# Six-axis industrial robot arm, 20 kg

**Who and why**
- Machine shops that load machine tools and move parts between stations, over two shifts.
- A mid-priced product: cost matters, but not ahead of uptime.
- 1,500 robots a year.

**Load and reach**
- 20 kg at the tool flange, its centre up to 100 mm ahead of the flange and 80 mm off its axis.
- 10 kg more of customer equipment on the elbow.
- Reach 1,756 mm from the first axis to the wrist centre.
- Repeatability ±0.05 mm.

**Travel and speed, at least**

| Axis | Travel | Speed |
|---|---|---|
| 1 | ±150° | 180°/s |
| 2 | −90° to +135° | 180°/s |
| 3 | −140° to +75° | 210°/s |
| 4 | ±180° | 430°/s |
| 5 | ±120° | 370°/s |
| 6 | ±320° | 630°/s |

**Size and mass**
- No more than 320 kg.
- The wrist enters machine openings 250 mm wide.

**Environment and safety**
- Coolant mist and swarf: IP54, and IP65 at the wrist.
- If control is lost at full speed and load, mechanical limits stop axes 1 to 3 without harm to the main structure.
- Axis positions survive five years without power.

**Fits**
- Floor plate: four M16 anchors on a 335 mm square, and two 12 mm dowels 260 mm apart on the front anchor line.
- Tool flange: ISO 9409-1-50-4-M6.
- Our drive cabinet: six 400 V servo outputs, 24 V for brakes.
- At the elbow, for the customer: two 8 mm air lines and twelve signal cores.

**Open**
- Materials, processes and suppliers.

## Design

## What the stretched arm asks of each axis

The links are 200 mm from J1 to J2, 780 mm to J3, then 155 mm up and 760 mm out to the wrist centre. Stretched, that is 200 + 780 + √(155² + 760²) = 1,756 mm. The tool face lies 125 mm further on.

My mass budget, to be confirmed by weighing, is 38 kg for the lower arm, 35 kg for elbow and forearm and 11 kg for the wrist. The holding torques, with the elbow's 10 kg taken at its full 0.25 m from J3 to be safe, are then:

- J2: 9.81 × (38×0.39 + 35×0.92 + 11×1.56 + 10×1.03 + 20×1.79) = 1,080 N m
- J3: 9.81 × (35×0.14 + 11×0.78 + 10×0.25 + 20×1.01) = 355 N m
- J4 and J5, from the payload alone: 196 N × √(225² + 80²) mm = 47 N m
- J6: 196 N × 80 mm = 16 N m

| Axis | Motor | Total reduction | Held, N m | Continuous / peak, N m |
|---|---|---|---|---|
| J1 | 3 kW | 117.9 | none, axis vertical | 900 / 2,450 |
| J2 | 3 kW | 145.6 | 1,080 | 1,112 / 3,062 |
| J3 | 1.5 kW | 105 | 355 | 403 / 1,029 |
| J4 | 750 W | 60.75 | 47 | 98 / 245 |
| J5 | 400 W | 80 | 47 | 63 / 137 |
| J6 | 400 W | 50 | 16 | 25 / 56 |

J2 has only 3% in hand, and that margin decides much of what follows.

## Where the motors go, and what the arm is made of

| Choice | Alternative | Why it loses |
|---|---|---|
| J3 motor at the elbow | At the shoulder, with a parallel link | The link would take 12.3 kg off the elbow, or 94 N m off J2. But a parallelogram meets its dead point within 180°, and J3 must turn 215° |
| J1 motor beside the axis, hollow reducer | Motor on the axis | It fills the only place where sixteen leads and hoses twist instead of wrapping round the base |
| J5 motor beside its reducer, with a belt | Motor in line with the reducer | A 119 mm motor behind the reducer makes the wrist about 305 mm wide; the limit is 250 |
| Lower arm in iron | Aluminium, same walls | Picking up 20 kg bends the elbow down 0.16 mm instead of 0.07 (142 × 77 box, 8 mm walls) |
| Aluminium castings from the elbow on | Iron | J2's spare 30 N m is 2 kg at the wrist; iron weighs 2.6 times as much |

The lower arm's smallest section carries even J2's peak torque at 3,062,000 / 115,600 mm³ = 26 MPa. In service stiffness sizes it, not strength. In a crash J1's resized stop, at 91 kN × 0.211 m = 19,200 N m, bends the stretched arm sideways, across its 77 mm and the capped openings; that stress must still be worked out.

## Gearing round a hole

J1's pinion of 24 teeth drives a centre gear of 77, module 2, at 101 mm centres. At peak the motor gives 2,450 / (117.9 × 0.8) = 26 N m, or 1,080 N at the teeth. Over a 16 mm face that is about 100 MPa at the pinion's root and 640 MPa on its flanks; case-hardened steel bears some 300 and 1,500 MPa. J4 repeats the layout with 32 and 72 teeth, module 1.5.

J2 and J3 need no hole, so their motors drive cycloidal reducers directly. J5 and J6 use strain wave units. The bought reducers' output bearings carry the links; their moment ratings must be confirmed with the supplier. A sealed ball bearing on a hollow trunnion supports the tilting body opposite the J5 reducer.

At J1 to J3 a round seat centres the reducer's output, so the dowel beside it enters a slot 1 mm longer than wide. Two round fits would fight over their spacing.

## Leads across turning joints

Twelve motor leads, two air tubes, the customer's cable and an earth wire rise through a 54 mm tube in J1. A slack loop under the deck spreads the twist. The bundle loops round J2, runs inside the lower arm and loops round J3. Four leads pass through J4, lying in a loose helix in the forearm. At J5 the J6 leads become flat ribbons, wound as a two-turn clock spring that opens and closes with the tilt. The harness divides at a plug plate in the elbow, so the wrist's half can be changed alone.

Three lithium D cells keep the encoder counts: 3 × 19 Ah / 1 mA = 57,000 h, or 6.5 years. Two would last 4.3.

## Stopping a runaway

Cast lugs meet rubber-sleeved steel posts about one degree past the travel of J1 to J3. In a crash each post's free length bends, and the post is then changed. The J1 and J2 posts are sized to fold at 62 kN and take 1,100 J in 30°, the J3 posts at 20 kN and 210 J in 21°.

## Processes at 1,500 a year

| Pieces | Material | Process | What it asks of the shape |
|---|---|---|---|
| Base, turret, lower arm | Ductile iron | Sand casting, milling | 3 mm stock on machined faces, cores for the hollows |
| Elbow housing | Aluminium A356 | Sand casting, milling | Four cores, too many undercuts for a plain die |
| Forearm, wrist fork and body, wrist covers, connector box | Aluminium A356 | Gravity die casting, milling | Draft |
| Lids, flat covers, guard, shield, brackets, plug and motor plates | Steel DC01 | Laser, some bent | 2 or 3 mm sheet |
| Connector and user panels | Steel S235 | Laser, tapped | 5 mm for the threads |
| Plinth | Steel S235 | Two laser-cut plates welded to a square tube, milled | 2 mm stock on the outer faces |
| Pinions, centre gears | 16MnCr5 | Turned, hobbed, hardened, ground | Run-out for the hob |
| Cable tubes, J4 output and tool flanges, trunnion | Steel C45 | Turned, drilled | Round steps |
| J4 collar, J6 adapter, J5 input cover and bearing cap | Aluminium 6061-T6 | Turned, drilled | Round steps |
| Stop posts | 42CrMo4 | Turned | Plain shank |
| Gaskets | Foam, NBR | Die cut | Flat |
| Grommets, caps, buffers | NBR | Moulded | Snap-in necks |
| Battery case | ABS | Injection moulded | 2.5 mm walls, draft |

Motors, reducers, bearings, seals, belt, pulleys and connectors are bought.

## Building and servicing it

The J1 reducer and cable tube go into the base, then the turret goes on. The J2 drive and lower arm follow. The elbow is built on the bench with its J3 and J4 drives, and the wrist with J5 and J6. The harness is drawn in before the covers close. The plinth comes last, as the bolts under the base's deck are driven from below: two 12 mm dowels and four M16 screws join it to the base, and its sole repeats the floor's pattern. Grease for J1 to J4 goes in through M10x1 ports, and the cells change from outside the connector panel. A pin sets J1 to J3 to zero, a key J4 to J6.

## Verdict against the brief

| Target | Result |
|---|---|
| 20 kg, plus 10 kg on the elbow | To be tested: on the mass budget the motors hold it, J2 by only 3%, but the reducers' moment ratings are unconfirmed. If weighing uses up the 3%, J2 needs a stronger motor |
| Reach 1,756 mm | Met |
| Travel | Met at the joints: ±170°; −100° to +155°; −160° to +86°; ±200°; ±135°; ±360°. With the base on a level floor axis 2 would fall short: at +120° the elbow's centre is 480 − 780 × cos 60° = 90 mm up and, with the forearm level, the lug of its zero plate reaches 115 mm below that, so +135° needs a plinth at least 780 × cos 45° + 115 − 480 = 187 mm high. Ours is 220 mm high and leaves 33 mm; in poses where the forearm hangs below the hub, the floor can still end the travel sooner |
| Speed | To be tested: set for 206, 206, 238, 480, 412 and 705°/s. That runs every motor above its rated 3,000 rpm, J2's at 5,000 and J6's at 5,900. Lifting the stretched load at 180°/s takes 1,080 × 3.14 / 0.8 = 4.2 kW, so the J2 motor's short-time torque at that speed must be confirmed first |
| Repeatability ±0.05 mm | To be tested, approaching from one side. Play in the J1 gears alone gives 0.18/77 × 1,756/36.75 = 0.11 mm on reversal, outside the 0.10 mm band; if the buyer, still to be asked, approaches from both sides, these gears must be paired for less play |
| 320 kg | To be tested by weighing: the pieces come to 314 kg, 273 for the arm and 41 for its plinth, and I estimate 3 kg more for the harness and 2 kg for the grease, which makes 319. The taller plinth that J2's forward stop needs adds 5.5 kg, which breaks the limit at 324.5; openings of 280 mm in its plates and 6 mm walls in its tube must then save 9 kg |
| Wrist within 250 mm | Met, 223 mm over both covers |
| IP54, wrist IP65 | To be tested |
| Stops at full speed and load | Missed: the links hold an estimated 1,190, 870 and 250 J at J1 to J3, more than the posts of J1 and J3 are sized for. J1's post uses up its pocket, so the castings need inspection after such a crash. The buffers' middles stand 38 mm from the sockets at J1 and J2 and 32 mm at J3, so posts bent by 30° and 21° let the lugs run on 38 × tan 30° = 22 mm and 32 × tan 21° = 12 mm. At radii of 211, 139 and 103 mm that is 6°, 9° and 7° of the joints. Over these angles gravity adds up to 170 J at J2 and 43 J at J3, and a motor still driving at peak torque 257, 481 and 126 J. The motors' rotors, 2.9 kg of 71.5 mm diameter at J1 and J2 and 1.4 kg of 55 mm at J3, hold some 165, 250 and 50 J more. The sums are 1,610, 1,770 and 470 J, so J2's post is too weak as well. Before release all three stops must be resized for these sums and crash-tested at full load. At the same bend the posts would fold at about 91, 100 and 45 kN, so the sockets, pockets, lugs and lower arm must be worked out anew for these blows. J2's forward post also stands too far round: it is met at 156°, where the elbow's centre would lie 780 × cos 24° − 480 − 220 = 13 mm under a level floor, so in a runaway the elbow strikes the floor first. That post must move to 136°. With 9° for its bend and 3° for the rubber the arm then stops at 148°, which takes a plinth at least 780 × cos 32° + 115 − 480 = 297 mm high |
| Positions kept five years | To be tested; the cells' capacity gives 6.5 years |
| Floor, tool flange, cabinet, elbow services | Met: four 18 mm holes on a 335 mm square, two 12 mm ones 260 mm apart in front; four M6 on 50 mm, 31.5 mm recess, 6 mm pin hole; six 400 V motors with 24 V brakes; two 8 mm air fittings, twelve poles |
| 1,500 a year | To be tested with suppliers; the processes are chosen for it |
| Mid-priced | Not costed; quotes for castings and drives are needed before release |
| Uptime over two shifts | Not shown: J2's heating and the lives of reducers, belt and leads must be worked out for the buyer's cycle |

Other weak spots stay open: when tilted, the wrist body's back stands out of the fork, because the braked J6 motor needs the length; the buyer must say whether the machines leave room for it. The turret's J2 motor pad and the rim under the arm's lid are thick for their feeding, so I have the first castings sectioned there before more are poured, and the thick spots thinned or chilled if porous. The model still has the undersized stops, J2's forward one at 156°, and the plinth of 220 mm.

design.py (build123d, millimetres) builds the pieces and their assembly, and ends with product, the parts list, where each made piece names the folder of its shop programs. Its other words: bodies: what moves as one, the first standing still; joins: how the copies of a body hold; joints: a tree, each at 0 in the pose drawn; couples: gears, screws, belts and cables; cables: drawn only; order: each copy with the way it comes from, and how far; show: about six seconds of the product at work; stands: false if it is held, hung or bolted down; mounted: what a wall, door or bench holds; yearly: how many are made in a year; spec: the ratings, loads, sizes and flows of such a product; drives: what moves each axis; tools: tool points with their payload. Part 1 of 5:

FILE: design.py
"""Six-axis industrial robot arm: 20 kg at the wrist, 1756 mm reach, 314 kg with its plinth."""

import math
from collections import defaultdict, namedtuple
from contextlib import contextmanager
from functools import cache

from build123d import *


# ---------------------------------------------------------------- axes
SHOULDER_AHEAD, SHOULDER_HIGH = 200, 480  # J2 from J1 and from the base's sole
ARM_LONG = 780  # J2 to J3
ELBOW_RISE = 155  # J3 to the line of J4
WRIST_AT = 760  # along J4, from J3 to the wrist centre
TOOL_AT = 125  # wrist centre to the tool face
POSE = {"J1": 0, "J2": -30, "J3": 0, "J4": 0, "J5": 0, "J6": 0}  # 0: arm upright, forearm level
TRAVEL = {"J1": (-170, 170), "J2": (-100, 155), "J3": (-160, 86), "J4": (-200, 200), "J5": (-135, 135), "J6": (-360, 360)}
SPEED = {"J1": 206, "J2": 206, "J3": 238, "J4": 480, "J5": 412, "J6": 705}

# ---------------------------------------------------------------- shop practice
STOCK = 3  # on cast faces that are machined
DRAFT = 1.5
LEAD = 0.6  # lead-in chamfer of seats and spigots
PLAY, CLOSE_PLAY = 0.08, 0.02  # off a spigot that slides into its seat; off one that centres a gear, g6 in H7
TIGHT = 0.01  # on a journal, k5; twice that off a bearing seat in aluminium, N7
DOWEL_ROOM = 1  # a dowel's slot is this much longer than wide
FLOAT = 0.3  # end play of a support bearing, whose shaft the reducer locates
SHEET, PLATE, TAPPED_PLATE = 2, 3, 5  # thicknesses
GASKET_FREE, GASKET = 1.2, 1  # as cut, and as squeezed
FOAM_FREE = 1.5  # as cut: the soft gaskets under sheet covers, which bow between their screws
Thread = namedtuple("Thread", "pitch core clear head key")
METRIC = {3: Thread(0.5, 2.5, 3.4, 5.5, 2.5), 4: Thread(0.7, 3.3, 4.5, 7, 3), 5: Thread(0.8, 4.2, 5.5, 8.5, 4),
          6: Thread(1, 5, 6.6, 10, 5), 8: Thread(1.25, 6.8, 9, 13, 6), 10: Thread(1.5, 8.5, 11, 16, 8),
          12: Thread(1.75, 10.2, 13.5, 18, 10), 16: Thread(2, 14, 18, 24, 14)}
FINE = 1  # pitch of grease ports, air fittings and plugs
PORT = 10  # DIN 906 M10x1
WASHER = 1.6  # thickness, ISO 7089 M6 and M8
COPPER_RING = 1  # thickness, DIN 7603
MASTER_PIN, MASTER_KEY = 6, (3, 1.5)  # the service pin that sets J1 to J3 to zero; width and depth of the keyways that set J4 to J6

# ---------------------------------------------------------------- bought drives
# Servo: flange side and thickness, ends of stator, brake and encoder behind the flange face, encoder width, pilot and its
Servo = namedtuple("Servo", "side plate stator brake end cap pilot boss pcd screw shaft reach key tip")
SERVO_130 = Servo(130, 14, 125, 180, 215, 62, 110, 6, 145, 8, 22, 55, 6, 8)
SERVO_100 = Servo(100, 10, 95, 135, 160, 88, 95, 4, 115, 6, 19, 45, 6, 6)
SERVO_80 = Servo(80, 8, 70, 102, 126, 76, 70, 3, 90, 6, 19, 35, 6, 6)
SERVO_60 = Servo(60, 7, 62, 94, 119, 58, 50, 3, 70, 5, 14, 30, 5, 5)
Plug = namedtuple("Plug", "name thread d long")
PLUG_23, PLUG_17, PLUG_12_POWER, PLUG_12 = Plug("M23", 23, 26, 42), Plug("M17", 17, 21, 40), Plug("M12 power", 12, 17, 32), Plug("M12", 12, 16, 30)
# The latched plugs that lie on the back of a wrist servo, under the cover: power and encoder
Latched = namedtuple("Latched", "wide high long aside")
WRIST_PLUGS, HEADER_AT, HEADER_DEEP = {"power": Latched(14, 10, 20, -8), "encoder": Latched(10, 7, 16, 8)}, -18, 9
TERMINAL_COVER = (34, 24, 7, 52)  # on the J4 servo: length, width, height, place behind the flange
TIE_BOLTS = (5, 116)  # on the back of the largest servo: size and circle
END_CAP = {5: (23, 3), 6: (26, 5), 8: (28, 6)}  # diameter and thickness by end screw
KEY_LONG = {55: 32, 45: 28, 35: 25, 30: 12}  # DIN 6885 A, by the shaft's length

# Reducer, from the seat of its flange toward the output: flange and its thickness, pilot and its length, nose and its end,
Reducer = namedtuple("Reducer", "flange thick pilot back nose front out top pcd count screw opcd ocount oscrew dowel bore")
RED1 = Reducer(250, 22, 199, 22, 199, 44, 170, 50, 233, 16, 10, 132, 12, 12, 10, 82)
RED2 = Reducer(232, 22, 180, 27, 186, 45, 160, 53, 206, 16, 10, 130, 12, 12, 10, 33)
RED3 = Reducer(164, 18, 126, 20, 130, 38, 110, 44, 146, 16, 6, 84, 8, 10, 8, 34)
RED4 = Reducer(147, 16, 112, 26, 112, 20, 92, 24, 134, 8, 6, 72, 6, 8, 6, 31)
RED5 = Reducer(107, 10, 67, 3, 86, 42, 64, 46, 96, 8, 5, 42, 8, 8, 3, 24)
RED6 = Reducer(93, 10, 60, 7.5, 72, 35, 56, 38, 82, 8, 5, 44, 8, 4, 3, 25)
SUN4 = (45, 12)  # diameter of the J4 reducer's sun gear, and how far it enters
RATIO = {"J1": 36.75, "J2": 145.61, "J3": 105, "J4": 27, "J5": 80, "J6": 50}
CORD, GROOVE_WIDE, GROOVE_DEEP = 2, 2.8, 1.5  # O-rings
NOSE_RING5 = 34  # where the groove round the J5 reducer's nose begins
SEAL_TIGHT = 0.3  # on the rubber outside of a shaft seal, ISO 6194

# Spur stage ahead of a hollow reducer: module, teeth of pinion and centre gear; the centre gear's face width, hub, spigot,
# bore, bolt circle and screw, bearing (bore, outside, width) and where that begins; the pinion's hub and end;
# backlash off each gear, whose flanks are ground after hardening to ISO 1328 grade 5
Stage = namedtuple("Stage", "module small large wide hub spigot bore pcd screw bearing journal neck end backlash")
STAGE1 = Stage(2, 24, 77, 16, 120, 72, 64, 104, 5, (75, 95, 10), 24, 36, 56, 0.09)
STAGE4 = Stage(1.5, 32, 72, 14, 70, 38, 33, 60, 4, (40, 52, 7), 25, 32, 48, 0.075)
GEAR_HUB, INPUT_FLANGE = 4, 8

# ---------------------------------------------------------------- base
FOOT, FOOT_THICK, FOOT_HOLES = 400, 20, 335
FOOT_PINS = [(-FOOT_HOLES / 2, y) for y in (-130, 130)]
# The plinth lets J2 reach 135 degrees above a level floor: height, plates as cut and as milled, square tube (width, wall, radius), opening
PLINTH_HIGH, PLINTH_PLATE, PLINTH_MILLED, PLINTH_TUBE, PLINTH_OPEN = 220, 20, 18, (300, 8, 16), (250, 250, 20)
DRUM, DRUM_HIGH = 384, 197
DRUM_WALL, SKIRT_WALL = 18, 12
DECK_UNDER, DECK_TOP, DECK_BOSS = 125, 145, 122
BOX_WIDE, BOX_HIGH, BOX_MID, BOX_FROM, BOX_DEEP = 230, 140, 82, 205, 79
BOX_WALL, BOX_FLOOR, DUCT = 7, 8, (140, 80, 16)
BOX_HOLE, BOX_HOLE_AT = 56, -35  # for the grommet that shuts the box off from the base
BOX_BOLTS, PANEL_BOLTS = (184, 90), (212, 122)
INLET_AT, INLET_CUT, INLET_BOLTS = -79, (35, 86), (32, 103)  # heavy-duty connector, size 16B
ENCODER_INLET, USER_INLET, *AIR_SPOTS = [(-38, y) for y in (36, 4, -22, -44)]
ENCODER_THREAD, AIR_THREAD = 25, 14
EARTH_INSIDE = (-88, 0)
CASE_AT, CASE_ROOM, CASE_WALL, CASE_RIM, CASE_BOLTS = 41, (102, 100, 35), 2.5, (128, 118), (119, 70)
CASE_WINDOW, CASE_MOUTH = (109, 107, 4), (103.5, 101.5, 2)
CELL_D, CELL_LONG, CELL_FOOT = 34, 61.5, -49.8  # lithium D cell
CELL_PAD, CELL_PAD_THICK = (94, 40, 3), 7
BOARD, BOARD_AT, BOARD_HOLES, BOARD_POST = (90, 26, 1.6), 34, 80, 8
BOARD_PLUGS, BOARD_OUT, LEAD_HOLE = (-28, -12, 4), 26, (46.5, 17)
LEAD_D, LEAD_PITCH, LEAD_HOLE_D = 1.4, 2.5, 6  # battery leads
# Cable tube: outside, bore, length, flange and its thickness, bolt circle
Tube = namedtuple("Tube", "d bore long flange thick pcd")
TUBE1, TUBE4 = Tube(60, 54, 162, 84, 5, 74), Tube(30, 24, 140, 53, 4, 43)
Bush = namedtuple("Bush", "bore long lip mouth")
BUSH1, BUSH4 = Bush(50, 16, 62, 4), Bush(20, 14, 29, 3)  # the tubes' bell mouths
OUTLET1_HIGH, HOSE_D = 70, 8  # J1's spent grease leaves through the drum's wall
BUFFER_D, BUFFER_HIGH = 32, 20
# Stop post: shank, its length in the socket, its free length up to the buffer, screw, the screw's length and counterbore.
# The heavy one (J1, J2) folds at 62 kN and with its buffer takes 1100 J in 30 degrees, the light one (J3) at 20 kN and 210 J in 21 degrees
Post = namedtuple("Post", "name d deep free screw long sink")
HEAVY_POST, LIGHT_POST = Post("Stop post", 25, 60, 28, 8, 110, 10), Post("J3 stop post", 16, 50, 22, 6, 70, 31)
POST_HEAD, POST_NECK = (22.5, 3), 20  # the collars on both sides of the buffer, and the neck between them
STOP1_R, STOP2_R, STOP3_R, LUG = 211, 139, 103, 28  # circles of the hard stops; width of the arm's lugs
STOP1_LUG = (222, 36)  # the base's lug: its end and width
MASTER1_R, MASTER2_R, MASTER3_R = 181, 125, 91  # circles of the mastering holes

# ---------------------------------------------------------------- turret
TURRET_AT, TURRET_FLOOR, TURRET_RIM = 200, 226, 286
SOLE_PAD = 264
SKIRT = [(197, 192, 106), (230, 203, 100), (267, 224, 92), (327, 258, 80), (376, 283, 72), (425, 303, 66)]  # height, nose, fullness
SKIRT_EDGE = [(-320, 422), (-208, 357, 300), (-25, TURRET_RIM, 100), (122, TURRET_RIM, 10), (150, TURRET_FLOOR + 4, 10), (260, TURRET_FLOOR + 4)]
WINDOW_AT, WINDOW_TURN = (-173, -105, 236), -52
WINDOW = [(-34, 0, 5), (38, 0, 5), (38, 24, 5), (-42, 52, 5)]
MOTOR1 = (20, 99, 290)
SEAL1, SEAL1_AT = (60, 75, 8), 270
RING2, RING2_NEAR, RING2_FAR, DISH2, MOTOR2_AT, CHEEK = 240, -55, 35, -35, -70, -15
SEAL2 = (40, 55, 8)
PAD_X, PAD_Y, PAD_Z, PAD_HOLES = 43, 197, 245, 50
# The robot is hoisted folded, in two upright slings from a spreader that pass either side of the forearm and keep it from rolling
EYES = [(121, 122, 262), (-62, -124, 244)]
EYE_ROOM = 68  # the ring, 63 across, turns in it as it is screwed in
STOP1_RIB, STOP1_ROOM = [(197, 46, 70), (310, 48, 52)], (28, 60, 13)  # height, depth and width of the rib that holds the J1 post; the pocket in which it bends
STOP2_BOSS = [(22, -52), (24, -38), (48, -34, 3), (50, 0), (48, 32)]  # diameter and place across
STOP2_BUTTRESS, STOP2_BUTTRESS_FAR = [(-110, 335), (-54, 410), (-72, 424), (-110, 424)], 28  # from the rear boss down into the cheek
CLIP1_AT, CLIP2_AT = (76, -10, 311), (11, -52, 352)  # screws of the clips that hold the J1 and J2 leads
BRACKET_AT = (-105, 105, TURRET_RIM)
BRACKET_WIDE, BRACKET_REACH, BRACKET_EYE, BRACKET_ROUND, BRACKET_BOLTS = 58, 25, 40, 20, [(0, -16), (0, 16)]
GUARD = [(58, -192), (176, -138), (212, -50), (212, 50), (176, 138), (58, 192)]  # inner face, at its lower edge
GUARD_AT, GUARD_HIGH, GUARD_LEAN, GUARD_BEND, GUARD_BOLTS = 222, 69, 8, 4, [(22, 18), (26, 50)]
SHIELD_R, SHIELD_WRAP, SHIELD_END, SHIELD_LOW, SHIELD_TOP, SHIELD_PEAK = 72, 84, 76, 278, 444, 50
SHIELD_BOLTS, SHIELD_SLOT = [(14, 295), (44, 295)], (24, 326, 30, 6)
SHIELD_NOTCH = (52, 380)  # round the rear boss of the J2 stops: from this angle and this height on

# ---------------------------------------------------------------- lower arm: x from J2 to J3, z across the robot
ARM_NEAR, ARM_FAR = 168, 245
ARM_WALL = 8
# Rows: along the arm, near face, far face, half width
ARM_ROWS = [(0, 90, 123, 112), (45, 90, 156, 111), (95, 102, 192, 100), (125, 138, 213, 93), (152, 165, 232, 87), (185, ARM_NEAR, ARM_FAR, 81),
            (240, ARM_NEAR, ARM_FAR, 76), (420, ARM_NEAR, ARM_FAR, 73), (630, ARM_NEAR, ARM_FAR, 71), (720, ARM_NEAR, ARM_FAR, 76), (ARM_LONG, ARM_NEAR, ARM_FAR, 80)]
ARM_ROOM = [(50, 117, 148, 56), (95, 118, 178, 66), (125, 152, 202, 74), (152, 175, 222, 76),
            *[(x, near + ARM_WALL, far - ARM_WALL, half - ARM_WALL) for x, near, far, half in ARM_ROWS[5:9]], (745, 178, 231, 56)]
HUB2_FLOOR, HUB2_POCKET, HUB3_FLOOR, HUB3_TOP = 112, 168, 124, 247
ARM_CAPS, CAP_HEAD, CAP_HOLE = (245, 572), 47, 40
ARM_PADS, ARM_THREADS = (205, 250, 545, 590), [(560, 46), (596, 46)]
ARM_STEPS, ARM_STEP = [(203, 18, 70), (639, 34, 34), (660, 20, 70)], 1.5  # low pads on the near face: place, length, width; their height
ARM_BOSS, ARM_RIB = (153, -72, 152), (108, -82, 119)  # a tapped boss under the near face, and where its rib runs out
LID3, LID3_PCD = 150, 136
ARM_EARTH = (-25, -15)
ARM_TIE_AT = 229  # a boss for a cable tie behind each capped opening
OUTLET2_AT, SUMP2, OUTLET3_AT = (-10, -38), (96, 2), (11, 115)  # grease outlets on the output side of J2 and J3

# ---------------------------------------------------------------- elbow housing: x up from J3, y across, z along the forearm
RING3, RING3_NEAR, RING3_FAR, MOTOR3_AT = 170, -8, 62, 14
SEAL3, SEAL4, SEAL4_TUBE = (32, 45, 7), (100, 120, 8), (30, 42, 7)
BARREL_END, COLLAR4, COLLAR4_END = 160, 152, 200  # the collar goes over the J4 reducer's rim and carries its seal
# Rows: along the forearm, underside, top, half width, corner radius
BARREL_ROWS = [(-95, 62, 238, 72, 16), (20, 66, 241, 74, 18), (75, 70, 241, 74, 28), (120, 76, 236, 74, 54), (BARREL_END + STOCK, 79, 231, 76, 74)]
WEB, WEB_FAR = [(-10, 70), (20, 108, 30), (62, 122, 60), (84, 159), (110, 159), (110, 60), (60, 40)], 58  # its near face runs flush into the ring's
NICHE, MOTOR4_AT, MOTOR4_DROP = -32, 76, 13  # wall beside the J4 motor, its flange, its angle under the J4 line
BACK_AT, BACK_LEAN, BACK_LID, BACK_BOLTS = (151, 20, -61), 11, (172, 100, 14), [(x, y) for x in (-68, 4, 74) for y in (-44, 44)]
ELBOW_ROOM = (162, 20, 130, 76, 70)  # middle, height, width, front wall
BACK_OPEN_AT, BACK_OPEN = 11, (*ELBOW_ROOM[2:4], 10)
SIDE_AT, SIDE_LID, SIDE_OPEN, SIDE_BOLTS = (176, 78, 30), (112, 108, 40), (78, 72, 26), (78, 74)
USER_AT, USER_PANEL, USER_OPEN, USER_BOLTS, USER_PITCH, USER_THREAD = (208, NICHE, 26), (34, 90, 4), (20, 64, 6), [(0, -39), (0, 39)], 22, 16
USER_SEAT, USER_RELIEF, USER_RELIEF_AT = (40, 94, 9), (24, 20, 46), 38  # the milled seat of that panel's gasket, and the cut that clears the wall ahead of it
TOP_PAD, TOP_BOLTS = (246, 10, 25), (60, 44)
WEB_RECESS, WEB_RECESS_SPAN = [(20, 108), (66, 112, 5), (70, 150), (20, 150)], (11, 44)  # in the web's front edge
BUTTRESS_AT, BUTTRESS = (55, 78, 92), (90, 42, 8)  # the rib that takes the forward stop's blow into the barrel
STOP3_BOSSES, STOP3_ROOMS = [(46, -20), (40, RING3_NEAR)], (36, 44)  # diameter and near end of the rear and the forward boss; the recesses in which their posts bend, open to the reducer's seat
CLIP4_AT = (168, -8.3, 52)  # screw of the clip that holds the wrist's leads on the line of J4
BACK_HOLE, BACK_HOLE_AT = 32, (-28, -12)  # where the J3 and J4 leads leave the back cover
CLIP3_AT, DISH3_THREAD = (94, NICHE, -51), (64, 21)
# The plate in the cable room on which the wrist's harness ends: place, heel, reach, height, width; screws; sockets (across, height)
BREAK_AT, BREAK_HEEL, BREAK_REACH, BREAK_HIGH, BREAK_WIDE, BREAK_BOLTS = (168, 8), -8, 17, 50, 60, [(0, -12), (0, 12)]
BREAK_SPOTS = {"J5 power": (6, 39), "J5 encoder": (18, 20), "J6 power": (-18, 39), "J6 encoder": (-6, 20)}

# ---------------------------------------------------------------- forearm and wrist: z along J4
FLANGE4, FLANGE4_FROM, ROOT_AT, ROOT_PILOT, ROOT_PCD, ROOT_GRIP = 140, 202, 214, 90, 120, 24
ROOT_SPIGOT, NECK_SPIGOT = 6, 4  # lengths
NECK_END, NECK_D, NECK_PILOT, NECK_GRIP, NECK_BOLT = 508, 110, 76, 14, (47.5, 11)
FOREARM = [(FLANGE4 - 2, 242, 12), (96, 308, 80), (88, 452, 60), (NECK_D, 490, 12)]  # diameter, place, blend
FOREARM_BORE = [(80, 300, 60), (73, 450, 60), (66, 480, 20)]
FOREARM_BOSSES, BOSS_TOP = (335, 420), 55
ROOT_FLUTE = 11  # from a root bolt to the floor and walls of its flute, which runs out in the neck
FORK_FROM, FORK_R, FORK_SIDE, FORK_GAP, CROTCH, EAR_HUB = 552, 57, 67, 52, 645, 49
EAR_BULGE, EAR_BLEND, BELT_SIDE = 8, 100, 101  # the far ear holds the J5 reducer: how it swells round it, and its face
EAR_POCKET_AT, EAR_POCKET = (60, 674), (88, 46, 10)  # under the belt
# Rows: place, half height, near side, corner radius, far side
FORK_ROWS = [(501, 55, 55, 53, 55), (514, 55, 55, 52, 56), (532, 55, 55, 48, 67), (556, 56, 62, 24, 91), (575, 56, 64, 18, 97)]
FORK_ROOM = (92, 558, 638)  # height, from, to
FORK_SHOULDER, FORK_SHOULDER_HIGH = [(0, 529), (44, 529, 6), (74, 557, 6), (74, 570), (0, 570)], 56  # the hollow that leads into it on the far side
COVER_BOLTS = [(x, z) for z in (566, 652, 738) for x in (-51.5, 51.5)] + [(0, WRIST_AT + 51.5)]
COVER_RIM, COVER_HIGH, COVER_WALL, COVER_DOME, COVER_CROWN = 4, 26.5, 4, 47, 35
RED5_AT, SUPPORT_AT, SUPPORT_PILOT, SUPPORT_FLANGE, SUPPORT_PCD = 91, -62, 72, (90, 4), 83  # seats of the J5 reducer and of the bearing cap opposite
BEARING5, SEAL5_SUPPORT = (30, 42, 7), (35, 47, 7)  # on the trunnion
BEARING5_LIP, BEARING5_FLOAT = (38, 1.5), 0.5  # bore and thickness of the cap's lip behind that bearing; its end play to the trunnion's shoulder
TRUNNION_PILOT, TRUNNION_FLANGE, TRUNNION_PCD, TRUNNION_BORE = 52, (71, 3), 64, 22
COIL_DRUM, COIL_CUP, COIL_FLOOR, COIL_HIGH, COIL_TURNS = 27.5, 70, -68.5, 13.5, 2  # the room in which the J6 leads wind round J5
COIL_GATE, COIL_SLOT = (16, -24), 10  # their way into the cup (width, angle) and into the drum
INPUT5_OUTER, INPUT5_INNER, SEAL5, INPUT5_FLAT = (15, 28, 7), (12, 24, 6), (15, 24, 5), 5  # bearings and seal of the J5 input shaft, and its flat
INPUT5_FLANGE, INPUT5_HUB, INPUT5_AT, PULLEY_GAP = 3, 40, 5.5, 1  # of the cover that carries them; where its bearing begins; from its hub to the pulley
CLIP6_AT = (19, 698)  # screw of the clip that holds the J6 leads
BELT_PITCH, BELT_TEETH, BELT_WIDE, PULLEY_TEETH, PULLEY_AT = 5, 90, 9, 24, 110  # HTD 5M
BELT_SPAN = (BELT_TEETH - PULLEY_TEETH) * BELT_PITCH / 2
MOTOR5_AT, SLIDE, SLIDE_BOLTS, SLIDE_TAB = 87, (90, 66), (79, 30), (14, 37, 10)  # tab: across, ahead, height of its thread
BODY_BACK, BODY_FRONT, BODY_NEAR, BODY_FAR, BODY_ROOM, NOSE = -83, 55, -43, 47, 63, 95  # with the braked servo in line, the tilted body's back stands out of the ears
BODY_ROWS = [(BODY_BACK - STOCK, 39, 8), (5, 39, 12), (29, 42, 28), (46, NOSE / 2, 45), (BODY_FRONT + STOCK, NOSE / 2, 46)]  # place, half side, radius
BODY_LID, BODY_BOLTS, BODY_DOWELS = (76, 76, 8), (64, 64), [(-40, 0), (40, 0)]
BODY_MOUTH = (64, 64, 6.5, 14)  # milled for the J6 motor's flange
BODY_DUCT = (30, -37, -77, 12)  # the leads' way beside the motor: width, floor, from, to
RED6_AT, SEAL6 = 77, (24, 35, 7)
COLLAR6, COLLAR6_FROM = 100, 69  # the nose widens to go over the J6 reducer's rim
TOOL_D, TOOL_PCD, TOOL_RECESS = 63, 50, 31.5  # ISO 9409-1-50-4-M6
MARK, MARK_SCREW = (16, 10, 1), (3, 6)  # zero plates, and the screw in the middle of each

# ---------------------------------------------------------------- what holds the harness
GROMMET_HOLE, GROMMET_LIP, CABLE_GRIP = 44, 3, 0.4  # a grommet's holes are smaller than their cables by the grip
SLIT = 0.2  # from each such hole to the rim: a finished cable is laid in from the side, and the seat squeezes the slit shut
LEAD_DISC, LEAD_DISC_AT = 5, -58  # grips the J6 leads in the trunnion
RIBBON = (10, 1.6)  # each J6 lead beyond its clip: the cores leave the jacket and go on side by side, bonded flat
GUIDE_BORE = 38  # of the bushes in which the sleeved bundle turns freely
SLACK1 = (-60, 61, 48)  # the bundle's loop under the deck, which takes up J1's twist: where it turns back, radius, height
SLACK4 = (26, 2.5, 220, 496)  # the wrist's leads lie in a loose helix in the forearm: radius, turns, from, to
CLIP_BAND, CLIP_LINER, CLIP_LEGS, CLIP_REACH = (12, 0.8), 1.5, 1.8, 7  # P-clips; the reach is from the loop's bore to the screw
BULKHEAD_D, BULKHEAD_FREE, BULKHEAD = NECK_PILOT + CABLE_GRIP, 6, 5  # its thickness as cut, and as squeezed between forearm and fork
TIE_AT, TIE_BUNDLE, ARM_BUNDLE = (145, 19, 108), 44, 33  # the screw of the cable tie under the deck; what that tie and those in the arm are drawn round
TIE_STRAP, TIE_HEAD, TIE_EYE = (7.6, 1.6), (11.8, 12.8, 7.6), (6.4, 2.2)


# ================================================================ planes and patterns
def sin(angle):
    return math.sin(math.radians(angle))


def cos(angle):
    return math.cos(math.radians(angle))


def tan(angle):
    return math.tan(math.radians(angle))


X, Y, Z = Vector(1, 0, 0), Vector(0, 1, 0), Vector(0, 0, 1)


def facing(normal, x=0, y=0, z=0, along=None):
    """The plane at x, y, z that looks along normal; its own x is X (Y if it looks along X) unless told."""
    return Plane((x, y, z), x_dir=along or (Y if abs(normal.X) > 0.99 else X), z_dir=normal)


def circle_of(pcd, count, start=None):
    """A bolt circle; it straddles the x axis unless told."""
    start = 180 / count if start is None else start
    return [(pcd / 2 * cos(start + k * 360 / count), pcd / 2 * sin(start + k * 360 / count)) for k in range(count)]


def corners(wide, high, x=0, y=0):
    return [(x + a * wide / 2, y + b * high / 2) for a, b in ((1, 1), (-1, 1), (-1, -1), (1, -1))]


def case_bolts(red):
    return circle_of(red.pcd, red.count, 0 if red is RED1 else None)


def output_bolts(red):
    return circle_of(red.opcd, red.ocount)


def output_dowel(red):
    return [(-red.opcd / 2, 0)]


def case_dowel(red):
    return [(-red.pcd / 2, 0)]


def stop_angles(joint, radius):
    """Where the two buffers stand: the lug meets them one degree past each end of the travel."""
    beyond = math.degrees(math.asin((LUG + BUFFER_D) / 2 / radius)) + 1
    return TRAVEL[joint][0] - beyond, TRAVEL[joint][1] + beyond


MIDDLE = [(0, 0)]
NECK_BOLTS = [(NECK_BOLT[0] * cos(a) - s * NECK_BOLT[1] * sin(a), NECK_BOLT[0] * sin(a) + s * NECK_BOLT[1] * cos(a)) for a in (0, 90, 180, 270) for s in (-1, 1)]
NECK_DOWEL, ROOT_BOLTS, ROOT_DOWEL = circle_of(94, 1, 45), circle_of(ROOT_PCD, 6, 0), [(0, ROOT_PCD / 2)]
BELT_COVER_BOLTS = COVER_BOLTS[:4] + [((FORK_R + EAR_BULGE - 5.5) * sin(a), WRIST_AT + (FORK_R + EAR_BULGE - 5.5) * cos(a)) for a in (-120, -40, 40, 120)]

# Each cable: diameter, and its place in the bundle and in each piece of rubber that grips it
WRIST_LAY = {"J6 power": (6, 3.1, 3.1), "J6 encoder": (5, 3.1, -3.1), "J5 power": (6, -3.1, -3.1), "J5 encoder": (5, -3.1, 3.1)}
RING_LAY = {name: (d, *spot) for (name, d), spot in
            zip([("J3 power", 8), ("J3 encoder", 5), ("J4 power", 6), ("J4 encoder", 5), ("air 1", 8), ("air 2", 8), ("user", 6)], circle_of(24, 7, 0))}
ARM_LAY = WRIST_LAY | RING_LAY | {"arm earth": (4, -9, 11.3)}
LAY = ARM_LAY | {"J1 power": (10, -4, 21), "J1 encoder": (5, 6, 19), "J2 power": (10, -21, 4), "J2 encoder": (5, -19, -6)}
LAY_MIDDLE, SLEEVE_D = (-5, 5), 34
BOX_WAYS = {name: (a - LAY_MIDDLE[0], b - LAY_MIDDLE[1]) for name, (_, a, b) in LAY.items()}
BACK_WAYS = {"J3 power": (-5, 5), "J3 encoder": (-5, -5), "J4 power": (5, 5), "J4 encoder": (5, -5)}
TUBE_WAYS = dict(zip(("J6 power", "J5 power", "J5 encoder", "J6 encoder"), corners(5.6, 5.6)))
BULKHEAD_WAYS = dict(zip(TUBE_WAYS, corners(12, 12)))


def cable_holes(ways):
    """Spots and diameter of the hole that grips each cable."""
    return [([spot[-2:]], LAY[name][0] - CABLE_GRIP) for name, spot in ways.items()]


def cable_slits(ways, rim):
    """The corners of a slit from each hole to the next one further out, or else out through the rim's diameter."""
    spots = [Vector(spot[-2:]) for spot in ways.values()]
    for spot in spots:
        ends = [other for other in spots if other.length > spot.length + 3] + [spot.normalized() * (rim / 2 + 1)]
        end = min(ends, key=lambda end: (end - spot).length)
        half = (end - spot).normalized().cross(Z) * SLIT / 2
        yield [tuple(corner)[:2] for corner in (spot + half, end + half, end - half, spot - half)]


def flipped(spots):
    """The same spots, seen from the other side."""
    return [(x, -y) for x, y in spots]


# ================================================================ shapes that many pieces use
def contour(points):
    """A sketch through corners (x, y); a third number rounds that corner."""
    with BuildSketch() as sketch:
        with BuildLine():
            Polyline(*[p[:2] for p in points], close=True)
        make_face()
        for x, y, radius in (p for p in points if len(p) > 2):
            fillet(sketch.vertices().sort_by_distance((x, y, 0))[0], radius)
    return sketch.sketch


def prism(at, points, start, end):
    with BuildPart() as solid:
        extrude(at.offset(start) * contour(points), amount=end - start, dir=at.z_dir)
    return solid.part


def turned(points, at=Plane.XY):
    """A solid round the plane's normal through corners (diameter, height); a third number rounds that corner."""
    with BuildPart() as solid:
        revolve(at * (Plane.XZ * contour([(p[0] / 2, *p[1:]) for p in points])), axis=Axis(at.origin, at.z_dir))
    return solid.part


def sleeve(outside, bore, start, end, at=Plane.XY):
    return turned([(bore, start), (outside, start), (outside, end), (bore, end)], at)


def slab(at, wide, high, radius, thick, draft=0):
    """A rounded plate on a plane. With a negative thickness it is a pad that lies behind its face and widens by the draft."""
    grow = -thick * tan(draft)
    with BuildPart() as solid:
        with BuildSketch(at):
            RectangleRounded(wide, high, radius)
        if draft:
            with BuildSketch(at.offset(thick)):
                RectangleRounded(wide + 2 * grow, high + 2 * grow, radius + grow)
            loft(ruled=True)
        else:
            extrude(amount=thick)
    return solid.part


def boss(at, d, deep):
    """A drafted round pad behind its face."""
    return turned([(0, -deep), (d + 2 * deep * tan(DRAFT), -deep), (d, 0), (0, 0)], at)


def evenly(rows, count):
    """Rows at even steps, on curves that pass through the given ones and never overshoot them."""
    steps = [b[0] - a[0] for a, b in zip(rows, rows[1:])]
    rates = [[(v - u) / h for u, v in zip(a, b)] for a, b, h in zip(rows, rows[1:], steps)]
    slopes = [rates[0], *([2 * p * q / (p + q) if p * q > 0 else 0 for p, q in zip(a, b)] for a, b in zip(rates, rates[1:])), rates[-1]]
    for i in range(count):
        s, k = i * sum(steps) / (count - 1), 0
        while k < len(steps) - 1 and s > steps[k]:
            s, k = s - steps[k], k + 1
        t, h = s / steps[k], steps[k]
        yield [(1 + 2 * t) * (1 - t) ** 2 * a + t * (1 - t) ** 2 * h * p + t * t * (3 - 2 * t) * b + t * t * (t - 1) * h * q
               for a, b, p, q in zip(rows[k], rows[k + 1], slopes[k], slopes[k + 1])]


def section(x0, x1, half, radius, far=None):
    """A rounded box from x0 to x1 and half to each side (or far toward +y), whose ends lean in by the draft from the parting at y = 0."""
    edges, reach = [], {-1: half - radius, 1: (far or half) - radius}
    for x, way, turn in ((x1, 1, 0), (x0, -1, 180)):
        low, high = [[Vector(x - way * (radius / cos(DRAFT) + reach[side] * tan(DRAFT)) + radius * cos(turn + a), side * reach[side] + radius * sin(turn + a)) for a in angles]
                     for side, angles in ((-way, (-90, -45, -DRAFT)), (way, (DRAFT, 45, 90)))]
        edges += [Edge.make_three_point_arc(*low), Edge.make_line(low[2], (x, 0)), Edge.make_line((x, 0), high[0]), Edge.make_three_point_arc(*high)]
    return Wire([*edges[:4], Edge.make_line(edges[3] @ 1, edges[4] @ 0), *edges[4:], Edge.make_line(edges[7] @ 1, edges[0] @ 0)])


def flowing(rows, count, at=Plane.XY):
    """A smooth body along the plane's normal through rows (place, x0, x1, half width, corner radius)."""
    with BuildPart() as solid:
        loft([at.offset(row[0]) * Face(section(*row[1:])) for row in evenly(rows, count)])
    return solid.part


def stepped(start, steps, inside=False):
    """The corners of a turned face through steps (diameter, end), with a lead-in on each edge that stands out."""
    way, points = (1 if inside else -1), []
    for k, (d, end) in enumerate(steps):
        first = d and (k == 0 or way * (steps[k - 1][0] - d) > 2 * LEAD)
        last = d and (k == len(steps) - 1 or way * (steps[k + 1][0] - d) > 2 * LEAD)
        points += [(d + way * 2 * LEAD, start), (d, start + LEAD)] if first else [(d, start)]
        points += [(d, end - LEAD), (d + way * 2 * LEAD, end)] if last else [(d, end)]
        start = end
    return points


Turning = namedtuple("Turning", "start outside inside mouth", defaults=(0,))


def bore_of(turning):
    """The corners of its bore; mouth is a radius in place of the first lead-in."""
    points = stepped(turning.start, turning.inside, True)
    return [(points[1][0], turning.start, turning.mouth), *points[2:]] if turning.mouth else points


def blank(turning):
    return turned(stepped(turning.start, turning.outside) + bore_of(turning)[::-1])


def gear_outline(module, teeth, beyond, backlash):
    """Involute teeth of 20 degrees, the first on the x axis, with flanks that run on beyond the tip circle."""
    pitch = module * teeth / 2
    base, tip, root = pitch * cos(20), pitch + module + beyond, pitch - 1.25 * module

    def half(r):
        roll = math.acos(min(base / r, 1))
        return math.degrees((math.pi * module / 2 - backlash) / (2 * pitch) + tan(20) - math.radians(20) - math.tan(roll) + roll)

    def spot(r, middle, side):
        return r * cos(middle + side * half(r)), r * sin(middle + side * half(r))

    foot = max(base, root)
    flank, edges = (foot, (foot + tip) / 2, tip), []
    for middle in (k * 360 / teeth for k in range(teeth)):
        for side in (-1, 1):
            edges.append(Edge.make_three_point_arc(*[spot(r, middle, side) for r in flank]))
            if foot > root:
                edges.append(Edge.make_line(spot(root, middle, side), spot(foot, middle, side)))
        edges.append(Edge.make_line(spot(tip, middle, -1), spot(tip, middle, 1)))
        edges.append(Edge.make_line(spot(root, middle, 1), spot(root, middle + 360 / teeth, -1)))
    return Face(Wire(edges))


# ================================================================ machined features
# Land: an open flat face. Pocket: a closed one. Seat: a round face or recess, as high as its wall; cored is what is open
# already, fit gives it a finish pass and a lead-in, and spigot stays standing in its middle.
# Undercut: a round recess that is wider than the bore through which it is reached.
# Slot: one straight pass of an end mill, as long as the way of its middle.
# DowelSlot: a short slot along its plane's x, finished to the dowel's width, H7.
# Holes: drill, tap, fine (tapped with the fine pitch), ream, or sink (flat-bottomed); over is how much metal may lie above.
Land = namedtuple("Land", "name at wide long high", defaults=(STOCK + 1,))
Pocket = namedtuple("Pocket", "name at wide long radius high")
Seat = namedtuple("Seat", "name at d high cored fit spigot", defaults=(0, False, 0))
Undercut = namedtuple("Undercut", "name at d high fit spigot", defaults=(False, 0))
Slot = namedtuple("Slot", "name at long d high")
DowelSlot = namedtuple("DowelSlot", "name at d high")
Holes = namedtuple("Holes", "name at spots kind d deep over", defaults=(0,))


def tapping(cut):
    """Pitch, tap drill and drilled depth of tapped holes."""
    pitch, core = (FINE, cut.d - FINE) if cut.kind == "fine" else METRIC[cut.d][:2]
    return pitch, core, cut.deep + 2 * pitch


def cutters(cut):
    """The metal that one feature takes away."""
    if isinstance(cut, Land):
        return [slab(cut.at, cut.wide, cut.long, 1, cut.high)]
    if isinstance(cut, Pocket):
        return [slab(cut.at, cut.wide, cut.long, cut.radius, cut.high)]
    if isinstance(cut, Slot):
        return [slab(cut.at, cut.long + cut.d, cut.d, cut.d / 2 - 0.01, cut.high)]
    if isinstance(cut, DowelSlot):
        with BuildPart() as slot:
            with BuildSketch(cut.at):
                SlotCenterToCenter(DOWEL_ROOM, cut.d)
            extrude(amount=cut.high)
        return [slot.part]
    if isinstance(cut, (Seat, Undercut)):
        wall = [(cut.d, cut.high - LEAD), (cut.d + 2 * LEAD, cut.high)] if cut.fit else [(cut.d, cut.high)]
        middle = [(cut.spigot - 2 * LEAD, cut.high), (cut.spigot, cut.high - LEAD)] if cut.spigot else [(0, cut.high)]
        return [turned([(cut.spigot, 0), (cut.d, 0), *wall, *middle], cut.at)]
    floor = [(0, -cut.deep)]
    if cut.kind in ("tap", "fine"):
        _, core, drilled = tapping(cut)
        floor = [(core, -cut.deep), (core, -drilled), (0, -drilled)]
    return pattern(turned([(0, cut.over), (cut.d, cut.over), (cut.d, -cut.deep), *floor]), cut.spots, cut.at)


def pattern(solid, spots, at=Plane.XY):
    return [at.location * Pos(x, y) * solid for x, y in spots]


def machined(cuts):
    return [solid for cut in cuts for solid in cutters(cut)]


def pilot_deep(servo):
    """A motor's O-ring lies in the corner of the housing's recess, where the end of the motor's pilot squeezes it."""
    return servo.boss + GROOVE_DEEP


def motor_seat(name, at, servo, cored):
    return [Seat(f"{name} motor pilot", at.offset(-pilot_deep(servo)), servo.pilot, pilot_deep(servo), cored, True),
            Holes(f"{name} motor screws", at, circle_of(servo.pcd, 4), "tap", servo.screw, 2 * servo.screw + 3)]


def stop_seat(name, at, post):
    engaged = post.sink + post.long - (BUFFER_HIGH + post.free + post.deep)
    return [Holes(f"{name} stop socket", at, MIDDLE, "sink", post.d, post.deep), Holes(f"{name} stop screw", at.offset(-post.deep), MIDDLE, "tap", post.screw, engaged + 2)]


def dowel_slot(name, face, spots, d):
    """It points at the middle of the face: the pilot or the dowel opposite centres the piece, and this dowel only clocks it."""
    at = face.from_local_coords(*spots)
    return DowelSlot(name, Plane(at, at - face.origin, face.z_dir).offset(-d - 1), d, d + 1)


def mastering_hole(joint, at, deep):
    """Reamed in the set-up of the reducer's seat; at the joint's zero, one pin passes into the holes of both links."""
    return Holes(f"{joint} mastering hole", at, MIDDLE, "ream", MASTER_PIN, deep)


def mastering_keyway(joint, at, long):
    """At the joint's zero, one stepped key drops into the keyways of both links."""
    wide, deep = MASTER_KEY
    return Slot(f"{joint} mastering keyway", at.offset(-deep), long, wide, deep + 1)


def mark_threads(*marks):
    size, long = MARK_SCREW
    return [Holes("screw of the zero plate", mark, MIDDLE, "tap", size, long + 1) for mark in marks]


def drilled_disc(d, thick, holes):
    with BuildPart() as disc:
        with BuildSketch():
            Circle(d / 2)
            for spots, hole in holes:
                with Locations(*spots):
                    Circle(hole / 2, mode=Mode.SUBTRACT)
        extrude(amount=thick)
    return disc.part


def drilled_plate(outline, thick, holes=(), windows=()):
    """A flat piece (width, height, corner radius) with holes (spots, diameter) and windows (x, width, height, radius)."""
    with BuildPart() as plate:
        with BuildSketch():
            RectangleRounded(*outline)
            for spots, d in holes:
                with Locations(*spots):
                    Circle(d / 2, mode=Mode.SUBTRACT)
            for x, *window in windows:
                with Locations((x, 0)):
                    RectangleRounded(*window, mode=Mode.SUBTRACT)
        extrude(amount=thick)
    return plate.part


# ================================================================ base
CARRIER1 = TURRET_AT - RED1.top
BOX_FACE = facing(X, BOX_FROM, 0, BOX_MID)
UNDER_DECK = facing(-Z, z=DECK_BOSS)
BASE_PORT, TIE_FACE = facing(-Z, 0, 50, DECK_BOSS), facing(-Z, *TIE_AT)
BASE_OUTLET = facing(Y, 0, DRUM / 2 + 2, OUTLET1_HIGH)
BASE_MARK = facing(Z, DRUM / 2 + 12, 0, DRUM_HIGH - 1)


@cache
def base_room():
    """The room under the deck, round its boss and ribs, and the duct to the connector box"""
    inside = DRUM - 2 * DRUM_WALL
    with BuildPart() as room:
        add(turned([(0, -40), (inside + 8, -40), (inside + 2, DECK_UNDER, 12), (180, DECK_UNDER, 4), (168, DECK_BOSS - STOCK, 4), (0, DECK_BOSS - STOCK)]))
        for turn in (56, 124, 236, 304):
            rib = Plane((0, 0, 0), x_dir=(cos(turn), sin(turn), 0), z_dir=(sin(turn), -cos(turn), 0))
            add(prism(rib, [(88, DECK_UNDER + 2), (190, 40), (190, DECK_UNDER + 2)], -5, 5), mode=Mode.SUBTRACT)
        add(slab(BOX_FACE.offset(45), *DUCT, -110))
        add(boss(TIE_FACE.offset(2), 18, 22), mode=Mode.SUBTRACT)
        add(sleeve(TUBE1.d - 8, 0, DECK_BOSS - 10, CARRIER1 + 25))
    return room.part


@cache
def base_outside():
    top, flange_low = DRUM_HIGH + STOCK, BOX_MID - BOX_HIGH / 2
    with BuildPart() as base:
        add(slab(facing(-Z, z=FOOT_THICK), FOOT, FOOT, 20, FOOT_THICK + STOCK, DRAFT))
        add(slab(facing(Z, 172, 0, FOOT_THICK - 2), 56, 168, 8, 126, 1))  # duct
        add(slab(facing(Z, BOX_FROM - 5, 0, flange_low), 21, BOX_WIDE + 2, 5, BOX_HIGH, 1))  # its flange
        add(slab(facing(Z, STOP1_LUG[0] - 20, 0, 140), 40, STOP1_LUG[1], 5, DRUM_HIGH - 141, 1) - slab(facing(-Z, BOX_FROM + 20, 0, flange_low + BOX_HIGH + 2), 40, 60, 1, 20))
        add(turned([(0, 5), (DRUM + 13, 5), (DRUM + 13, FOOT_THICK - 1), (DRUM + 6, FOOT_THICK + 3, 5), (DRUM, top), (0, top)]))
        well = DRUM - 2 * DRUM_WALL  # round the reducer
        add(turned([(0, CARRIER1 + 7), (190, CARRIER1 + 7, 3), (200, DECK_TOP, 5), (well - 4, DECK_TOP, 10), (well, top + 1), (0, top + 1)]), mode=Mode.SUBTRACT)
    return base.part

BASE_CUTS = [
    Land("sole", facing(-Z), FOOT + 4, FOOT + 4),
    Seat("boss under the deck", UNDER_DECK, 160, STOCK + 1, TUBE1.d - 8),
    Seat("O-ring of the tube", UNDER_DECK.offset(-GROOVE_DEEP), TUBE1.d + 2 * GROOVE_WIDE, GROOVE_DEEP, TUBE1.d - 8),
    Holes("anchor holes", facing(-Z), corners(FOOT_HOLES, FOOT_HOLES), "drill", METRIC[16].clear, FOOT_THICK + 1),
    Holes("floor dowels", facing(-Z), FOOT_PINS, "ream", 12, FOOT_THICK + 1),
    Holes("carrier bolts", UNDER_DECK, output_bolts(RED1), "drill", METRIC[RED1.oscrew].clear, 36),
    Holes("tube screws", UNDER_DECK, circle_of(TUBE1.pcd, 4), "tap", 4, 9),
    Holes("J1 grease outlet", BASE_PORT, MIDDLE, "fine", PORT, 10),
    Holes("its passage", BASE_PORT, MIDDLE, "drill", 5, 36),
    Holes("face for the cable tie", TIE_FACE.offset(3), MIDDLE, "sink", 20, 3),
    Holes("its screw", TIE_FACE, MIDDLE, "tap", 6, 12),
    Seat("rim", facing(Z, z=DRUM_HIGH), DRUM + 6, STOCK + 1, DRUM - 2 * DRUM_WALL - 2),
    Seat("deck boss", facing(Z, z=CARRIER1 + 4), 204, STOCK + 1, TUBE1.d - 8),
    Seat("carrier seat", facing(Z, z=CARRIER1), RED1.out, 4, TUBE1.d - 8, True),
    Seat("grease sump", facing(Z, z=CARRIER1 - 3), 106, 3, TUBE1.d - 8),  # from the carrier's bore to the outlet
    Seat("tube bore", facing(Z, z=DECK_BOSS), TUBE1.d, CARRIER1 - 3 - DECK_BOSS, TUBE1.d - 8, True),
    Holes("ways for the case bolts", facing(Z, z=DECK_TOP), case_bolts(RED1), "drill", 19, DECK_TOP - DECK_UNDER + 1),
    dowel_slot("carrier dowel", facing(Z, z=CARRIER1), output_dowel(RED1), RED1.dowel),
    mastering_hole("J1", facing(Z, MASTER1_R, 0, DRUM_HIGH), 12),
    Holes("anchor faces", facing(Z, z=FOOT_THICK), corners(FOOT_HOLES, FOOT_HOLES), "sink", 34, 2),
    Land("box face", facing(X, BOX_FROM, 0, BOX_MID, Z), BOX_HIGH + 2, BOX_WIDE + 6, 7),
    Holes("box screws", BOX_FACE, corners(*BOX_BOLTS), "tap", 6, 18),
    Holes("inner earth screw", BOX_FACE, [EARTH_INSIDE], "tap", 8, 18),
    Holes("drain", facing(X, FOOT / 2, 0, 5), MIDDLE, "drill", 6, 26, 2),
]
BASE_JIG = [Holes("J1 grease outlet in the wall", BASE_OUTLET, MIDDLE, "fine", PORT, DRUM_WALL + 3, 1), *mark_threads(BASE_MARK)]


def make_base():
    with BuildPart() as base:
        add(base_outside())
        add(base_room(), mode=Mode.SUBTRACT)
        add(machined(BASE_CUTS + BASE_JIG), mode=Mode.SUBTRACT)
    return base.part


# ================================================================ plinth: from the base's sole down to the floor
PLINTH_SOLE = facing(-Z, z=-PLINTH_HIGH)
PLINTH_CUTS = [
    Land("sole", PLINTH_SOLE, FOOT + 4, FOOT + 4),
    Holes("anchor holes", PLINTH_SOLE, corners(FOOT_HOLES, FOOT_HOLES), "drill", METRIC[16].clear, PLINTH_MILLED + 1),
    Holes("floor dowels", PLINTH_SOLE, FOOT_PINS, "ream", 12, PLINTH_MILLED + 1),
    Land("top", facing(Z), FOOT + 4, FOOT + 4),
    Holes("base screws", facing(Z), corners(FOOT_HOLES, FOOT_HOLES), "tap", 16, PLINTH_MILLED + 2),
    Holes("base dowels", facing(Z), FOOT_PINS, "ream", 12, 13),
    Holes("drain", facing(X, FOOT / 2, 0, 5 - PLINTH_HIGH), MIDDLE, "drill", 6, (FOOT - PLINTH_OPEN[0]) / 2 + 1, 2),
]


def make_plinth():
    """Two plates and a length of square tube, welded and then milled"""
    wide, wall, radius = PLINTH_TUBE
    plate = drilled_plate((FOOT, FOOT, 20), PLINTH_PLATE, windows=[(0, *PLINTH_OPEN)])
    tube = drilled_plate((wide, wide, radius), PLINTH_HIGH - 2 * PLINTH_MILLED + 2, windows=[(0, wide - 2 * wall, wide - 2 * wall, radius - wall)])
    with BuildPart() as plinth:
        add([Pos(0, 0, -PLINTH_MILLED) * plate, Pos(0, 0, PLINTH_MILLED - PLINTH_PLATE - PLINTH_HIGH) * plate,
             Pos(0, 0, PLINTH_MILLED - PLINTH_HIGH - 1) * tube])
        add(machined(PLINTH_CUTS), mode=Mode.SUBTRACT)
    return plinth.part


# ================================================================ turret
def on_j2(y, normal=Y):
    return facing(normal, -SHOULDER_AHEAD, y, SHOULDER_HIGH)


def guard_end(side):
    """The inner face of the guard's first (-1) or last (1) facet, at the lower corner of its free end."""
    start, to = (Vector(x, -side * y, GUARD_AT) for x, y in GUARD[:2])
    along = (to - start).normalized()
    return Plane(start, x_dir=along, z_dir=along.cross(GUARD_UP) * -side)


def guard_bolts(side):
    return [(x, -side * y) for x, y in GUARD_BOLTS]


GUARD_UP = Vector(sin(GUARD_LEAN), 0, cos(GUARD_LEAN))
MOTOR1_FACE, MOTOR2_FACE, TURRET_SOLE = facing(Z, *MOTOR1), on_j2(MOTOR2_AT, -Y), facing(-Z, z=TURRET_AT)
GEAR1_AT = TURRET_AT + RED1.back + 2 + INPUT_FLANGE
BEARING1_AT = GEAR1_AT + STAGE1.journal
STOP1 = facing(-Z, -STOP1_R, 0, TURRET_AT + HEAVY_POST.free)
STOPS2 = [facing(Y, -SHOULDER_AHEAD - STOP2_R * sin(a), RING2_FAR + RED2.thick - HEAVY_POST.free, SHOULDER_HIGH + STOP2_R * cos(a)) for a in stop_angles("J2", STOP2_R)]
TURRET_PADS = [facing(Y * side, x, side * PAD_Y, PAD_Z) for side in (-1, 1) for x in (-PAD_X, PAD_X)]
RIM_PORT = Vector(-cos(35), 0, sin(35))
TURRET_PORTS = [facing(Z, 62, -30, 270), facing(-Y, -SHOULDER_AHEAD, DISH2, SHOULDER_HIGH - 76),
                Plane(on_j2(-6).origin + RIM_PORT * (RING2 / 2), x_dir=Y, z_dir=RIM_PORT)]
TURRET_MARKS = [facing(X, DRUM / 2 + 2, 0, TURRET_AT + 13, Z), facing(-Y, -SHOULDER_AHEAD, 0, SHOULDER_HIGH + 138, Z)]
CLIP1, CLIP2 = facing(Z, *CLIP1_AT, -Y), facing(Y, *CLIP2_AT)


def skirt(rows, wall=0):
    """Half a circle behind J1, drawn out ahead of it to the nose."""
    r, faces = DRUM / 2 - wall, []
    for z, nose, full in rows:
        with BuildSketch(Plane.XY.offset(z)) as level:
            with BuildLine():
                ThreePointArc((0, -r), (r, 0), (0, r))
                Bezier((0, r), (-0.55 * r, r), (wall - nose, full - wall / 2), (wall - nose, 0))
                Bezier((wall - nose, 0), (wall - nose, wall / 2 - full), (-0.55 * r, -r), (0, -r))
            make_face()
        faces.append(level.sketch)
    with BuildPart() as solid:
        loft(faces)
    return solid.part


@cache
def turret_casting():
    sole, side = TURRET_AT - STOCK, Plane.XZ
    with BuildPart() as bowl:
        add(skirt([(z + 1, nose, full) for z, nose, full in SKIRT], SKIRT_WALL))
        split(bisect_by=Plane.XY.offset(TURRET_FLOOR))
        add(prism(side, [(-330, 210), (-88, 210), (-104, 330, 150), (-92, 450), (-330, 450)], -RING2_FAR, -CHEEK), mode=Mode.SUBTRACT)
    with BuildPart() as turret:
        add(skirt(SKIRT))
        add([bowl.part, sleeve(2 * DRUM, SOLE_PAD, sole - 1, TURRET_AT + 1)], mode=Mode.SUBTRACT)
        above = prism(side, [*SKIRT_EDGE, (260, 500), (-320, 500)], -220, 220)
        add(above - prism(side, [(-270, 280), (-80, 280), (-80, 440), (-270, 440)], -RING2_FAR, -CHEEK), mode=Mode.SUBTRACT)
        add(prism(Plane.YZ, [(RING2_FAR, TURRET_RIM), (230, TURRET_RIM), (230, 500), (RING2_FAR, 500)], -330, 100), mode=Mode.SUBTRACT)
        window = Plane(WINDOW_AT, x_dir=(cos(WINDOW_TURN), sin(WINDOW_TURN), 0), z_dir=(sin(WINDOW_TURN), -cos(WINDOW_TURN), 0))
        add(prism(window, WINDOW, -32, 40), mode=Mode.SUBTRACT)

        # shoulder ring, with its dish, ribs and motor pad
        add(turned([(0, RING2_NEAR), (RING2 - 3, RING2_NEAR, 4), (RING2, 0), (RING2 - 2, RING2_FAR + STOCK), (0, RING2_FAR + STOCK)], on_j2(0)))
        add(turned([(0, DISH2), (RING2 - 22, DISH2, 6), (RING2 - 18, RING2_NEAR - 2), (0, RING2_NEAR - 2)], on_j2(0)), mode=Mode.SUBTRACT)
        for turn in (0, 90):
            add(pattern(slab(Plane.XY, 8, RING2 - 18, 3, -14, DRAFT), [(-26, 0), (26, 0)], Plane(on_j2(DISH2 - 11, -Y).location * Rot(0, 0, turn))))
        add(slab(MOTOR2_FACE.offset(STOCK), SERVO_130.side, SERVO_130.side, 12, MOTOR2_AT - DISH2 - 6, DRAFT))
        add(pattern(slab(Plane.XY, 36, 20, 4, -34, -DRAFT), [(-6, 0)], TURRET_MARKS[1]))  # lug and pad of the zero plates
        add(slab(TURRET_MARKS[0], 20, 14, 3, -6, 10))
        for stop in STOPS2:
            add(turned([(0, STOP2_BOSS[0][1]), *STOP2_BOSS, (0, STOP2_BOSS[-1][1])], stop.offset(-stop.origin.Y)))
        add(prism(side, STOP2_BUTTRESS, -STOP2_BUTTRESS_FAR, -CHEEK))

        # gear dome, J1 motor pad, and bosses for the shield, clips, eyes and bracket
        top = SEAL1_AT + SEAL1[2] + STOCK
        add([turned([(0, 215), (256, 215), (250, 238, 6), (200, 242, 8), (192, 270, 10), (112, 270, 4), (106, top), (0, top)]),
             slab(MOTOR1_FACE.offset(STOCK), SERVO_130.side, SERVO_130.side, 14, -75, DRAFT),
             slab(facing(-Y, 29, -SHIELD_R, 270), 52, 72, 6, -16),
             slab(CLIP2.shift_origin(CLIP2.origin - Z * 37), 15, 90, 6, -SHIELD_R - CLIP2.origin.Y),
             boss(CLIP1.offset(2), 18, 46),
             slab(facing(Z, *BRACKET_AT).offset(STOCK), 56, 22, 8, -70, DRAFT),
             *[boss(facing(Z, *eye).offset(STOCK), 38, eye[2] - 215) for eye in EYES]])

        # rib and lug of the J1 stop, side pads, bosses of the guard
        loft([facing(Z, -STOP1_R, 0, z) * contour([(*corner, 22) for corner in corners(deep, wide)]) for z, deep, wide in STOP1_RIB], ruled=True)
        add([slab(facing(-Z, 12 - STOP1_R, 0, sole), 58, 32, 14, sole + 2 - TURRET_FLOOR),
             *[slab(pad.offset(STOCK), 24, 76, 11, -21, DRAFT) for pad in TURRET_PADS],
             *[post for end in (-1, 1) for post in pattern(boss(Plane.XY, 18, 19), guard_bolts(end), guard_end(end))]])

        # rooms for the reducers and gears
        add(turned([(0, sole - 1), (RED1.pilot - 6, sole - 1), (RED1.pilot - 8, 221), (170, 221), (168, BEARING1_AT, 4), (56, BEARING1_AT), (56, 300), (0, 300)]), mode=Mode.SUBTRACT)
        add(turned([(0, -54), (64, -54, 4), (96, -36, 8), (100, 10), (0, 10)], MOTOR1_FACE), mode=Mode.SUBTRACT)
        add(turned([(0, MOTOR2_AT - 5), (38, MOTOR2_AT - 5), (38, -18, 6), (166, -18, 8), (RED2.pilot - 6, RING2_FAR + 4), (0, RING2_FAR + 4)], on_j2(0)), mode=Mode.SUBTRACT)
    return turret.part
